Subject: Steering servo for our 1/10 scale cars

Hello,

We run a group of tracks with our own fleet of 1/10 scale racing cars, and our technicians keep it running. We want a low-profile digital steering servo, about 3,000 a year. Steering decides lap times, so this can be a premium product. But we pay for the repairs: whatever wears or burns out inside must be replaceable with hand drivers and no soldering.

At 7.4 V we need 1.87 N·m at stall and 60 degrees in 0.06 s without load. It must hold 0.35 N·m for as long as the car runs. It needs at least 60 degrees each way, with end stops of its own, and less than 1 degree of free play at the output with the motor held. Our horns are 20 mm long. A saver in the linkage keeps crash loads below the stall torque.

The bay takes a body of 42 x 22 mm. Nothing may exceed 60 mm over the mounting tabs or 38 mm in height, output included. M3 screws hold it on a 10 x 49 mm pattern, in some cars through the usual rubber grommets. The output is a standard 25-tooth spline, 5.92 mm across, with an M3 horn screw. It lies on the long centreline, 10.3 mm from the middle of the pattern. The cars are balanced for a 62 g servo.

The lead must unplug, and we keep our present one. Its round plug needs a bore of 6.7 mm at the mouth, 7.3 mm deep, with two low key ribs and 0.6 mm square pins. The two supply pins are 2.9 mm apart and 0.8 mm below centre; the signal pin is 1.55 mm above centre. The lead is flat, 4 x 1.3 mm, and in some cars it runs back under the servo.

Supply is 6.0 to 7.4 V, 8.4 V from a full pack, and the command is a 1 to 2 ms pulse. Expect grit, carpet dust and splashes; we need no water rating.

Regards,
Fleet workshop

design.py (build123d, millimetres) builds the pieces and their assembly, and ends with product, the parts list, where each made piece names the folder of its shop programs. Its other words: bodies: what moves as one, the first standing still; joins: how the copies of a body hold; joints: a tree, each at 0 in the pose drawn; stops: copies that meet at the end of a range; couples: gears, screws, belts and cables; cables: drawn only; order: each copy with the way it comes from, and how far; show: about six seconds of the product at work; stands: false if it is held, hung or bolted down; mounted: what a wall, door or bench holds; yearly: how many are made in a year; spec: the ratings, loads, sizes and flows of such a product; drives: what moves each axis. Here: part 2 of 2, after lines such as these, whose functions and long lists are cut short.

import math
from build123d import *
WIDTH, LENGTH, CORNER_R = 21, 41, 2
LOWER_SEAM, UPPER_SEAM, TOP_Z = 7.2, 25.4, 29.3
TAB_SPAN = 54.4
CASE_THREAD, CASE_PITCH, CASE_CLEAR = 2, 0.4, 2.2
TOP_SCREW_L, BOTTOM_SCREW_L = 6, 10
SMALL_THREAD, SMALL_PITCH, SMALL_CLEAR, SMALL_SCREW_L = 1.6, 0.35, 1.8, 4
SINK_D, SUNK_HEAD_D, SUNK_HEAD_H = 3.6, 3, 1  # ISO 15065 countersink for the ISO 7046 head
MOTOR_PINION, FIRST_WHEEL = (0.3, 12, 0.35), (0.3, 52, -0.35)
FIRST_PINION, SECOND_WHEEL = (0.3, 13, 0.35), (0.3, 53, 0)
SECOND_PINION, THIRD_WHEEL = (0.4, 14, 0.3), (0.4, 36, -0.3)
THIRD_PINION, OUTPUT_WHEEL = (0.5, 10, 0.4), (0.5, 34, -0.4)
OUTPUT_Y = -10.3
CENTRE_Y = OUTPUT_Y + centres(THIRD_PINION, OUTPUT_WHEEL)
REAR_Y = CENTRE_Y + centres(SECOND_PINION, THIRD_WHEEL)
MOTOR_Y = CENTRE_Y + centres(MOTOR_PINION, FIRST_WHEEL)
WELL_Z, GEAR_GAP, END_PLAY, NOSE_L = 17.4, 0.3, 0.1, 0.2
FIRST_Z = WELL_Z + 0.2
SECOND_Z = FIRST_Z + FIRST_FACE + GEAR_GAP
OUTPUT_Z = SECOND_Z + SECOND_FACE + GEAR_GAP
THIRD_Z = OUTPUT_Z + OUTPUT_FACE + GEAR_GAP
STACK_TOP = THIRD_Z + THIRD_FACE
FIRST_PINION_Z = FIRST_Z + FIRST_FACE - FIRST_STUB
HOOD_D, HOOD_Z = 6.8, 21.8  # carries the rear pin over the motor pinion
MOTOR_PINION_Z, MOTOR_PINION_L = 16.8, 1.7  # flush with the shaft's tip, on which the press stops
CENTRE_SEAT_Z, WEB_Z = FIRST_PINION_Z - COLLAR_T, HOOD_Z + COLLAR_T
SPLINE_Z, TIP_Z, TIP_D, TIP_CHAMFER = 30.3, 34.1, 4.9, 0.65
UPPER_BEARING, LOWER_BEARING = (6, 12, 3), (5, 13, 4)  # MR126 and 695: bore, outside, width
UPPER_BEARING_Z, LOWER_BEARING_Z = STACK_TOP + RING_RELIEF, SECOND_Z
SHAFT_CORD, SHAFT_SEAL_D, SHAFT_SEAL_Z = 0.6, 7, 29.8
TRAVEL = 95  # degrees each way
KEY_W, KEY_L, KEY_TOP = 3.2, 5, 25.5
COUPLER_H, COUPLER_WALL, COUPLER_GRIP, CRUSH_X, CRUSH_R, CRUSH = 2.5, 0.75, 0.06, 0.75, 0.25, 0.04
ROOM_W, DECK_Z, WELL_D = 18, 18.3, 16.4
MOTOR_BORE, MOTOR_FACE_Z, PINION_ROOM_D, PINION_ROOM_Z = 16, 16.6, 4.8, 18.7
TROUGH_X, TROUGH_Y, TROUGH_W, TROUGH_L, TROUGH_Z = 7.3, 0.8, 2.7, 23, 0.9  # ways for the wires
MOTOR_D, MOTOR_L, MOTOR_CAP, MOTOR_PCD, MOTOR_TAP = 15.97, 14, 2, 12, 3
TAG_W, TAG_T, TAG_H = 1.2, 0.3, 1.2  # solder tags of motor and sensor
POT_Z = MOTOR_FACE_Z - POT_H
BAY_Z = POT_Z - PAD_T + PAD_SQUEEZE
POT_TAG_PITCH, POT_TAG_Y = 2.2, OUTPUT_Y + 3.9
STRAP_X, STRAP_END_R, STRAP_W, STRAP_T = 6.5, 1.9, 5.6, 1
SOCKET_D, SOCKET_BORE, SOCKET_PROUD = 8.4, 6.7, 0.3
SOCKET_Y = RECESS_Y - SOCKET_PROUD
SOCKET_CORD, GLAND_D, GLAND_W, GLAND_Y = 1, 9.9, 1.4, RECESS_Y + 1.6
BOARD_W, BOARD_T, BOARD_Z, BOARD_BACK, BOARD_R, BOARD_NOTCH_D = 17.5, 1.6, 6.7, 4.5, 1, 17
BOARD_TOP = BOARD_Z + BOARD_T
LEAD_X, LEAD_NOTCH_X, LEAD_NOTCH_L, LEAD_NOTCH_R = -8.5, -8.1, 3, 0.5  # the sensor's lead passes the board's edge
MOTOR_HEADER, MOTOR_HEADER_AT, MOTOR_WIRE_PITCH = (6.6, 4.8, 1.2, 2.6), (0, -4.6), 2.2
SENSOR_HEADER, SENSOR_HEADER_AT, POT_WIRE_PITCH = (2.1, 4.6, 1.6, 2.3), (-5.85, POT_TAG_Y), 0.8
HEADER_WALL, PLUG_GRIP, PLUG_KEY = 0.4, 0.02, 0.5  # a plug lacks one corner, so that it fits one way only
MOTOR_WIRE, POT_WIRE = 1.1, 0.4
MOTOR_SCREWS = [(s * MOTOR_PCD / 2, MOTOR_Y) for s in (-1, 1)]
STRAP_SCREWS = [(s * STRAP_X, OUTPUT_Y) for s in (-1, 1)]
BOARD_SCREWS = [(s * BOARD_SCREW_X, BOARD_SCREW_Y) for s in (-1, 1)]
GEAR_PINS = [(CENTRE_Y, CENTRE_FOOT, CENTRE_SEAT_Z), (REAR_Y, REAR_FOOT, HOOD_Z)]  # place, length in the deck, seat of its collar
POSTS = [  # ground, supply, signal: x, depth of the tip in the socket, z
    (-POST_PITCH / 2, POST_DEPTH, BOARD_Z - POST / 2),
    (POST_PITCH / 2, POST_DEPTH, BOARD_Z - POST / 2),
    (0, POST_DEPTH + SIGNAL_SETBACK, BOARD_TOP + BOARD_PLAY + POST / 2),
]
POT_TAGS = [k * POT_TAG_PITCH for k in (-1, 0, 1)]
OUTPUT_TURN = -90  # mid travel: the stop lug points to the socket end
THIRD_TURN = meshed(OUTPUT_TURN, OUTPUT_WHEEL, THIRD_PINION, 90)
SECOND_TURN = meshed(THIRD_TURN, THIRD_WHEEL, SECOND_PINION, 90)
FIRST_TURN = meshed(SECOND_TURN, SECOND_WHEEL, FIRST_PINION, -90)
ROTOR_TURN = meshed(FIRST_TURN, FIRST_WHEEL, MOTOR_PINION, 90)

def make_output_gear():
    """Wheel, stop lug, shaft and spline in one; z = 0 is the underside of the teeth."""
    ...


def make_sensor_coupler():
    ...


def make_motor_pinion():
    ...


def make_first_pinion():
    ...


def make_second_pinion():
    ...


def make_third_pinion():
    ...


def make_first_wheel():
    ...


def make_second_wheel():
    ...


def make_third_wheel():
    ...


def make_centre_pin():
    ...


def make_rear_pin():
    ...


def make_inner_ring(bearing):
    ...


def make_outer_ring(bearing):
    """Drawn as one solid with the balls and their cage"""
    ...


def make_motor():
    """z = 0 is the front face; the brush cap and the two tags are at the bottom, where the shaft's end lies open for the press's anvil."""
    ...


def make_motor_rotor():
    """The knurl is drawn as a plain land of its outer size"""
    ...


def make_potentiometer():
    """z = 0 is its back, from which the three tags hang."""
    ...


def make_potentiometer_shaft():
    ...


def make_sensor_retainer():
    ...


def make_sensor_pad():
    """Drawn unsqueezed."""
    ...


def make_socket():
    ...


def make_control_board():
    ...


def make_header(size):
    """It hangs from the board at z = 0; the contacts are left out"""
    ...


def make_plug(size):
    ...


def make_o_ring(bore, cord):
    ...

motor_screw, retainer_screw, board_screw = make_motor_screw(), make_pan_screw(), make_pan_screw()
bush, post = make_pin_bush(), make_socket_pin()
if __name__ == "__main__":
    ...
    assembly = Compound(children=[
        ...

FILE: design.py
        Location((0, OUTPUT_Y, OUTPUT_Z), (0, 0, OUTPUT_TURN)) * make_output_gear(),  # Output gear-1
        Location((0, OUTPUT_Y, KEY_TOP - COUPLER_H), (0, 0, OUTPUT_TURN)) * make_sensor_coupler(),  # Sensor coupler-1
        Location((0, OUTPUT_Y, UPPER_BEARING_Z)) * make_inner_ring(UPPER_BEARING),  # Upper bearing inner ring-1
        Location((0, OUTPUT_Y, UPPER_BEARING_Z)) * make_outer_ring(UPPER_BEARING),  # Upper bearing outer ring-1
        Location((0, OUTPUT_Y, LOWER_BEARING_Z)) * make_inner_ring(LOWER_BEARING),  # Lower bearing inner ring-1
        Location((0, OUTPUT_Y, LOWER_BEARING_Z)) * make_outer_ring(LOWER_BEARING),  # Lower bearing outer ring-1
        Location((0, OUTPUT_Y, SHAFT_SEAL_Z - SHAFT_CORD / 2)) * make_o_ring(UPPER_BEARING[0] - 0.1, SHAFT_CORD),  # Shaft O-ring-1
        Location((0, CENTRE_Y, STACK_TOP), (180, 0, -THIRD_TURN)) * make_third_pinion(),  # Third pinion-1
        Location((0, CENTRE_Y, STACK_TOP), (180, 0, -THIRD_TURN)) * make_third_wheel(),  # Third wheel-1
        Location((0, REAR_Y, WEB_Z), (0, 0, SECOND_TURN)) * make_second_pinion(),  # Second pinion-1
        Location((0, REAR_Y, SECOND_Z), (0, 0, SECOND_TURN)) * make_second_wheel(),  # Second wheel-1
        Location((0, CENTRE_Y, FIRST_PINION_Z), (0, 0, FIRST_TURN)) * make_first_pinion(),  # First pinion-1
        Location((0, CENTRE_Y, FIRST_Z), (0, 0, FIRST_TURN)) * make_first_wheel(),  # First wheel-1
        Location((0, CENTRE_Y, CENTRE_SEAT_Z)) * make_centre_pin(),  # Centre pin-1
        Location((0, REAR_Y, HOOD_Z)) * make_rear_pin(),  # Rear pin-1
        *[Location((0, y, STACK_TOP + END_PLAY)) * bush for y, _, _ in GEAR_PINS],  # Pin bush
        Location((0, MOTOR_Y, MOTOR_FACE_Z)) * make_motor(),  # Motor-1
        Location((0, MOTOR_Y, MOTOR_FACE_Z)) * make_motor_rotor(),  # Motor rotor-1
        Location((0, MOTOR_Y, MOTOR_PINION_Z), (0, 0, ROTOR_TURN)) * make_motor_pinion(),  # Motor pinion-1
        *[Location((x, y, DECK_Z)) * motor_screw for x, y in MOTOR_SCREWS],  # Motor screw
        Location((0, OUTPUT_Y, POT_Z)) * make_potentiometer(),  # Potentiometer-1
        Location((0, OUTPUT_Y, POT_Z), (0, 0, OUTPUT_TURN)) * make_potentiometer_shaft(),  # Potentiometer shaft-1
        Location((0, OUTPUT_Y, BAY_Z - STRAP_T)) * make_sensor_retainer(),  # Sensor retainer-1
        Location((0, OUTPUT_Y, BAY_Z)) * make_sensor_pad(),  # Sensor pad-1
        *[Location((x, y, BAY_Z - STRAP_T), (180, 0, 0)) * retainer_screw for x, y in STRAP_SCREWS],  # Retainer screw
        Location((0, 0, BOARD_Z)) * make_control_board(),  # Control board-1
        *[Location((x, y, BOARD_Z), (180, 0, 0)) * board_screw for x, y in BOARD_SCREWS],  # Board screw
        Location((*MOTOR_HEADER_AT, BOARD_Z)) * make_header(MOTOR_HEADER),  # Motor header-1
        Location((*MOTOR_HEADER_AT, BOARD_Z)) * make_plug(MOTOR_HEADER),  # Motor plug-1
        Location((*SENSOR_HEADER_AT, BOARD_Z)) * make_header(SENSOR_HEADER),  # Sensor header-1
        Location((*SENSOR_HEADER_AT, BOARD_Z)) * make_plug(SENSOR_HEADER),  # Sensor plug-1
        Location((0, SOCKET_Y, LOWER_SEAM)) * make_socket(),  # Socket-1
        *[Location((x, SOCKET_Y + depth, z)) * post for x, depth, z in POSTS],  # Socket pin
        Location((0, GLAND_Y, LOWER_SEAM), (90, 0, 0)) * make_o_ring((SOCKET_D + GLAND_D) / 2 - SOCKET_CORD, SOCKET_CORD),  # Socket O-ring-1
    ])


def copies(name, count):
    return [f"{name}-{k + 1}" for k in range(count)]


def ratio(wheel_gear, pinion_gear):
    return -wheel_gear[1] / pinion_gear[1]


def male(d, pitch, start, length):
    return [{"male": True, "d": d, "pitch": pitch, "from": [0, 0, start], "to": [0, 0, -length]}]


ANODISED, GEAR_STEEL = "#303036 anodised", "case-hardening steel 16MnCr5"
MOTOR = "coreless brushed DC motor 16 x 14, knurled shaft 2, 7.4 V 10 W, 1.4 A continuous, 25800 rpm, 19 mN m and 7 A at stall"
SENSOR = "servo potentiometer 9.5 mm, 5k linear, 220 deg, flatted shaft 2.8, two locating pegs with crush ribs"
ABOVE, BELOW = [0, 0, 1], [0, 0, -1]


def motor_wire(side):
    """From the plug, round the can and down into the trough, to the tag."""
    start = MOTOR_HEADER_AT[1] + MOTOR_HEADER[1] / 2 - HEADER_WALL
    high, low = BOARD_Z - (MOTOR_HEADER[2] + MOTOR_HEADER[3]) / 2, MOTOR_FACE_Z - MOTOR_L - 0.75
    return [["case", [side * MOTOR_WIRE_PITCH / 2, start, high], [0, 1, 0]], ["case", [side * 4.2, 1.4, 4], [side * 0.85, 0.45, -0.25]],
            ["case", [side * TROUGH_X, 6.4, low], [0, 1, -0.1]], ["case", [side * TROUGH_X, MOTOR_Y - TAG_W / 2, low], [0, 1, 0]]]


def sensor_wire(k):
    """From the tag, over the board, down through its notch, and in a loop up into the plug."""
    x, y, over, turn = POT_TAGS[k + 1], POT_TAG_Y + k * POT_WIRE_PITCH, BOARD_TOP + 2.2, (SENSOR_HEADER_AT[0] - LEAD_X) / 2
    plug = BOARD_Z - SENSOR_HEADER[3]
    return [["case", [x, POT_TAG_Y, POT_Z - TAG_H], BELOW], ["case", [x - 2, y, over], [-1, 0, 0]], ["case", [LEAD_X + 1.5, y, over], [-1, 0, 0]],
            ["case", [LEAD_X, y, over - 1.5], BELOW], ["case", [LEAD_X, y, plug], BELOW], ["case", [LEAD_X + turn, y, plug - turn], [1, 0, 0]],
            ["case", [SENSOR_HEADER_AT[0], y, plug], ABOVE]]


product = {
    "name": "Low-profile digital steering servo, 25T",
    "yearly": 3000,
    "pieces": {
        "Middle case": {"folder": "middle_case", "material": "aluminium 6061-T6", "finish": ANODISED},
        "Top cover": {"folder": "top_cover", "material": "aluminium 6061-T6", "finish": ANODISED},
        "Bottom cover": {"folder": "bottom_cover", "material": "aluminium 6061-T6", "finish": ANODISED},
        "Label": {"folder": "label", "material": "PET", "finish": "#2a2a30 plastic"},
        "Insulating film": {"folder": "insulating_film", "material": "PET", "finish": "white plastic"},
        "Bottom gasket": {"folder": "bottom_gasket", "material": "silicone", "finish": "black rubber"},
        "Output gear": {"folder": "output_gear", "material": GEAR_STEEL, "finish": "nickel"},
        "Sensor coupler": {"folder": "sensor_coupler", "material": "acetal (POM)", "finish": "white plastic"},
        "Third pinion": {"folder": "third_pinion", "material": GEAR_STEEL, "finish": "steel"},
        "Third wheel": {"folder": "third_wheel", "material": GEAR_STEEL, "finish": "steel"},
        "Second pinion": {"folder": "second_pinion", "material": GEAR_STEEL, "finish": "steel"},
        "Second wheel": {"folder": "second_wheel", "material": GEAR_STEEL, "finish": "steel"},
        "First pinion": {"folder": "first_pinion", "material": GEAR_STEEL, "finish": "steel"},
        "First wheel": {"folder": "first_wheel", "material": GEAR_STEEL, "finish": "steel"},
        "Motor pinion": {"folder": "motor_pinion", "material": "brass C360", "finish": "brass"},
        "Centre pin": {"folder": "centre_pin", "material": "bearing steel 100Cr6", "finish": "steel"},
        "Rear pin": {"folder": "rear_pin", "material": "bearing steel 100Cr6", "finish": "steel"},
        "Pin bush": {"folder": "pin_bush", "material": "brass C360", "finish": "brass"},
        "Sensor retainer": {"folder": "sensor_retainer", "material": "stainless steel 304", "finish": "steel"},
        "Sensor pad": {"folder": "sensor_pad", "material": "rubber NBR", "finish": "black rubber"},
        "Control board": {"folder": "control_board", "material": "FR4", "finish": "green plastic"},
        "Socket": {"folder": "socket", "material": "PBT-GF30", "finish": "black plastic"},
        "Socket pin": {"folder": "socket_pin", "material": "brass C260", "finish": "gold"},
        "Motor": {"bought": MOTOR, "material": "steel, nickel plated", "finish": "nickel", "grams": 13,
                  "threads": [{"male": False, "d": SMALL_THREAD, "pitch": SMALL_PITCH, "from": [x, 0, 0], "to": [x, 0, -MOTOR_TAP]} for x, _ in MOTOR_SCREWS]},
        "Motor rotor": {"bought": MOTOR, "material": "stainless steel", "finish": "steel", "grams": 1.5},
        "Potentiometer": {"bought": SENSOR, "material": "PBT-GF30", "finish": "black plastic", "grams": 0.6},
        "Potentiometer shaft": {"bought": SENSOR, "material": "brass", "finish": "brass", "grams": 0.5},
        "Upper bearing inner ring": {"bought": "ball bearing MR126, 6 x 12 x 3", "material": "bearing steel", "finish": "steel", "grams": 0.38},
        "Upper bearing outer ring": {"bought": "ball bearing MR126, 6 x 12 x 3", "material": "bearing steel", "finish": "steel", "grams": 0.87},
        "Lower bearing inner ring": {"bought": "ball bearing 695, 5 x 13 x 4", "material": "bearing steel", "finish": "steel", "grams": 0.55},
        "Lower bearing outer ring": {"bought": "ball bearing 695, 5 x 13 x 4", "material": "bearing steel", "finish": "steel", "grams": 1.5},
        "Motor header": {"bought": "board header, 2 poles, pitch 2.2, 8 A, keyed, surface mount", "material": "PPS-GF40", "finish": "black plastic", "grams": 0.08},
        "Motor plug": {"bought": "crimp plug, 2 poles, pitch 2.2, 8 A, keyed", "material": "PBT-GF30", "finish": "white plastic", "grams": 0.1},
        "Sensor header": {"bought": "board header JST BM03B-SURS, 3 poles, pitch 0.8", "material": "PA6-GF30", "finish": "black plastic", "grams": 0.03},
        "Sensor plug": {"bought": "plug JST 03SUR-32S, 3 poles, pitch 0.8", "material": "PA6-GF30", "finish": "white plastic", "grams": 0.02},
        "Top screw": {"bought": "low head socket screw M2 x 6, 10.9, black", "material": "steel", "finish": "blackened steel", "grams": 0.22,
                      "threads": male(CASE_THREAD, CASE_PITCH, 0, TOP_SCREW_L)},
        "Bottom screw": {"bought": "low head socket screw M2 x 10, 10.9, black", "material": "steel", "finish": "blackened steel", "grams": 0.3,
                         "threads": male(CASE_THREAD, CASE_PITCH, 0, BOTTOM_SCREW_L)},
        "Motor screw": {"bought": "countersunk screw M1.6 x 4, ISO 7046", "material": "steel", "finish": "zinc steel", "grams": 0.07,
                        "threads": male(SMALL_THREAD, SMALL_PITCH, -SUNK_HEAD_H, SMALL_SCREW_L)},
        "Retainer screw": {"bought": "ISO7045 M1.6x4"},
        "Board screw": {"bought": "ISO7045 M1.6x4"},
        "Shaft O-ring": {"bought": "O-ring 5.9 x 0.6, NBR 70", "material": "rubber NBR", "finish": "black rubber", "grams": 0.01},
        "Socket O-ring": {"bought": "O-ring 8 x 1, NBR 70", "material": "rubber NBR", "finish": "black rubber", "grams": 0.02},
        "Case O-ring": {"bought": "O-ring 30 x 0.6, NBR 70", "material": "rubber NBR", "finish": "black rubber", "grams": 0.04},
    },
    "bodies": {
        "case": ["Middle case-1"],
        "output": ["Output gear-1", "Sensor coupler-1", "Upper bearing inner ring-1", "Lower bearing outer ring-1", "Potentiometer shaft-1"],
        "third gear": ["Third pinion-1", "Third wheel-1"],
        "second gear": ["Second pinion-1", "Second wheel-1"],
        "first gear": ["First pinion-1", "First wheel-1"],
        "rotor": ["Motor rotor-1", "Motor pinion-1"],
    },
    "joins": [
        ["Motor pinion-1", "Motor rotor-1", "press"],  # on the knurl
        ["First pinion-1", "First wheel-1", "press"],
        ["Second pinion-1", "Second wheel-1", "press"],
        ["Third pinion-1", "Third wheel-1", "press"],
        ["Centre pin-1", "Middle case-1", "press"],
        ["Rear pin-1", "Middle case-1", "press"],
        ["Sensor coupler-1", "Output gear-1", "press"],
        ["Potentiometer shaft-1", "Sensor coupler-1", "press"],  # on the ribs
        ["Potentiometer-1", "Middle case-1", "press"],  # by its pegs
        ["Lower bearing outer ring-1", "Output gear-1", "press"],
        ["Upper bearing outer ring-1", "Top cover-1", "press"],
        *[[copy, "Top cover-1", "press"] for copy in copies("Pin bush", 2)],
        *[[copy, "Socket-1", "overmould"] for copy in copies("Socket pin", 3)],
        *[[copy, "Control board-1", "solder"] for copy in copies("Socket pin", 3)],
        ["Motor header-1", "Control board-1", "solder"],
        ["Sensor header-1", "Control board-1", "solder"],
        ["Motor plug-1", "Motor header-1", "press"],  # a friction lock, as on the sensor's plug
        ["Sensor plug-1", "Sensor header-1", "press"],
        ["Sensor pad-1", "Potentiometer-1", "glue"],  # self-adhesive, as are the film and the label
        ["Insulating film-1", "Bottom cover-1", "glue"],
        ["Label-1", "Top cover-1", "glue"],
    ],
    "joints": [
        {"name": "output", "type": "hinge", "on": "case", "moves": "output", "at": [0, OUTPUT_Y, OUTPUT_Z], "axis": ABOVE, "range": [-TRAVEL, TRAVEL]},
        {"name": "third gear", "type": "hinge", "on": "case", "moves": "third gear", "at": [0, CENTRE_Y, THIRD_Z], "axis": ABOVE},
        {"name": "second gear", "type": "hinge", "on": "case", "moves": "second gear", "at": [0, REAR_Y, THIRD_Z], "axis": ABOVE},
        {"name": "first gear", "type": "hinge", "on": "case", "moves": "first gear", "at": [0, CENTRE_Y, SECOND_Z], "axis": ABOVE},
        {"name": "rotor", "type": "hinge", "on": "case", "moves": "rotor", "at": [0, MOTOR_Y, MOTOR_FACE_Z], "axis": ABOVE},
    ],
    "stops": [{"joint": "output", "at": s * TRAVEL, "between": ["Output gear-1", "Top cover-1"]} for s in (-1, 1)],
    "couples": [
        {"follows": "third gear", "drive": "output", "ratio": ratio(OUTPUT_WHEEL, THIRD_PINION), "between": ["Third pinion-1", "Output gear-1"]},
        {"follows": "second gear", "drive": "third gear", "ratio": ratio(THIRD_WHEEL, SECOND_PINION), "between": ["Second pinion-1", "Third wheel-1"]},
        {"follows": "first gear", "drive": "second gear", "ratio": ratio(SECOND_WHEEL, FIRST_PINION), "between": ["First pinion-1", "Second wheel-1"]},
        {"follows": "rotor", "drive": "first gear", "ratio": ratio(FIRST_WHEEL, MOTOR_PINION), "between": ["Motor pinion-1", "First wheel-1"]},
    ],
    # At 7.4 V the bridge, fuse and shunt pass 6.6 A at stall: 18 mN m x 154 x 0.68 = 1.88 N m (1.53 at 6.0 V); 25800 rpm / 154 = 60 degrees in 0.06 s.
    "drives": [{"joint": "output", "by": ["Motor-1", "Motor rotor-1"], "rated": 0.4, "peak": 1.87, "speed": 1000, "brake": False}],
    # Supply rail: 6.0 to 7.4 V (8.4 V from a full pack), 6.6 A at most, from the receiver through socket pins 1 (ground) and 2 and the 8 A fuse F1.
    # Logic rail: 5 V, 15 mA, from the regulator U1, for the controller U2, the potentiometer and the thermistor.
    # Command: a 1 to 2 ms pulse on socket pin 3, filtered, to U2's comparator, which reads 3.3 V and 5 V receivers alike.
    # Motor: bridge Q1 to Q4 (12 A each), by the 8 A plug J2 and two 22 AWG PTFE wires through the troughs of the bottom cover.
    # Its current returns through the shunt R9 (5 milliohm): U2 limits it to 6.6 A, and after a second at stall to 1.4 A.
    # Its heat leaves by the close bore into the case; the thermistor TH1 beside the can has U2 shut the bridge at 80 C.
    # Potentiometer: ground, wiper and 5 V by three 32 AWG wires and the plug J3; the wiper goes through a filter to U2's converter.
    # There is no brake, fan or stop button: taking the supply away stops the drive. The plug-in lead is left out.
    "cables": [
        *[{"d": MOTOR_WIRE, "finish": colour, "through": motor_wire(side)} for side, colour in ((-1, "red plastic"), (1, "black plastic"))],
        *[{"d": POT_WIRE, "finish": colour, "through": sensor_wire(k)} for k, colour in ((-1, "red plastic"), (0, "yellow plastic"), (1, "black plastic"))],
    ],
    "order": [  # every screw gets medium thread locker; teeth, pins and O-rings get grease
        {"put": ["Middle case-1"]},
        {"group": "motor", "steps": [{"put": ["Motor-1", "Motor rotor-1"]}, {"put": ["Motor pinion-1"], "from": ABOVE, "travel": 5}]},
        {"put": ["@motor"], "from": BELOW, "travel": 16},  # its lead and plug already on
        {"put": copies("Motor screw", 2), "from": ABOVE, "travel": 14},
        {"put": ["Potentiometer-1", "Potentiometer shaft-1"], "from": BELOW, "travel": 20},  # at mid travel, its lead and plug already on
        {"put": ["Sensor pad-1"], "from": BELOW, "travel": 10},
        {"put": ["Sensor retainer-1"], "from": BELOW, "travel": 10},
        {"put": copies("Retainer screw", 2), "from": BELOW, "travel": 12},
        {"group": "electronics", "steps": [
            {"put": ["Socket-1"]},
            {"put": copies("Socket pin", 3), "from": [0, 1, 0], "travel": 8},
            {"put": ["Socket O-ring-1"], "from": [0, -1, 0], "travel": 5},
            {"put": ["Control board-1"], "from": [0, 1, 0], "travel": 8},
            {"put": ["Motor header-1", "Sensor header-1"], "from": BELOW, "travel": 5}]},  # reflowed with the board's other parts
        {"put": ["@electronics"], "from": BELOW, "travel": 12},  # the sensor's lead hangs along the wall, in the board's notch

        {"put": copies("Board screw", 2), "from": BELOW, "travel": 10},
        {"put": ["Motor plug-1", "Sensor plug-1"], "from": BELOW, "travel": 4},
        {"group": "bottom", "steps": [
            {"put": ["Bottom cover-1"]},
            {"put": ["Insulating film-1"], "from": ABOVE, "travel": 8},
            {"put": ["Bottom gasket-1"], "from": ABOVE, "travel": 4}]},
        {"put": ["@bottom"], "from": BELOW, "travel": 10},
        {"put": copies("Bottom screw", 4), "from": BELOW, "travel": 14},
        {"put": ["Centre pin-1", "Rear pin-1"], "from": ABOVE, "travel": 14},
        {"group": "first", "steps": [{"put": ["First wheel-1"]}, {"put": ["First pinion-1"], "from": ABOVE, "travel": 4}]},
        {"put": ["@first"], "from": ABOVE, "travel": 14},
        {"group": "second", "steps": [{"put": ["Second wheel-1"]}, {"put": ["Second pinion-1"], "from": ABOVE, "travel": 4}]},
        {"put": ["@second"], "from": ABOVE, "travel": 14},
        {"group": "shaft", "steps": [
            {"put": ["Output gear-1"]},
            {"put": ["Sensor coupler-1"], "from": BELOW, "travel": 8},
            {"put": ["Lower bearing outer ring-1", "Lower bearing inner ring-1"], "from": BELOW, "travel": 6}]},
        {"put": ["@shaft"], "from": ABOVE, "travel": 12},
        {"group": "third", "steps": [{"put": ["Third wheel-1"]}, {"put": ["Third pinion-1"], "from": BELOW, "travel": 4}]},
        {"put": ["@third"], "from": ABOVE, "travel": 16},
        {"group": "top", "steps": [
            {"put": ["Top cover-1"]},
            {"put": copies("Pin bush", 2), "from": BELOW, "travel": 8},
            {"put": ["Shaft O-ring-1"], "from": BELOW, "travel": 8},
            {"put": ["Upper bearing outer ring-1", "Upper bearing inner ring-1"], "from": BELOW, "travel": 8},
            {"put": ["Case O-ring-1"], "from": BELOW, "travel": 4}]},
        {"put": ["@top"], "from": ABOVE, "travel": 14},
        {"put": copies("Top screw", 4), "from": ABOVE, "travel": 12},
        {"put": ["Label-1"], "from": ABOVE, "travel": 6},
    ],
    "show": [
        {"move": {"output": 60}, "seconds": 1},
        {"move": {"output": -60}, "seconds": 1.5},
        {"move": {"output": 90}, "seconds": 1.2},
        {"move": {"output": -90}, "seconds": 1.5},
        {"move": {"output": 0}, "seconds": 0.8},
    ],
    "stands": False,
    "mounted": ["Middle case-1"],  # by its tabs, on the car's chassis
    "spec": {
        "size": [WIDTH, TAB_SPAN, TIP_Z],
        "grams": 62,
        "volts": 7.4,
        "loads": [  # stall torque, and the steering rod's pull on a 20 mm horn
            {"joint": "output", "newton_metres": 1.87},
            {"on": "Output gear-1", "newtons": 94, "way": [1, 0, 0], "at": [0, OUTPUT_Y, TIP_Z - 1]},
        ],
    },
}
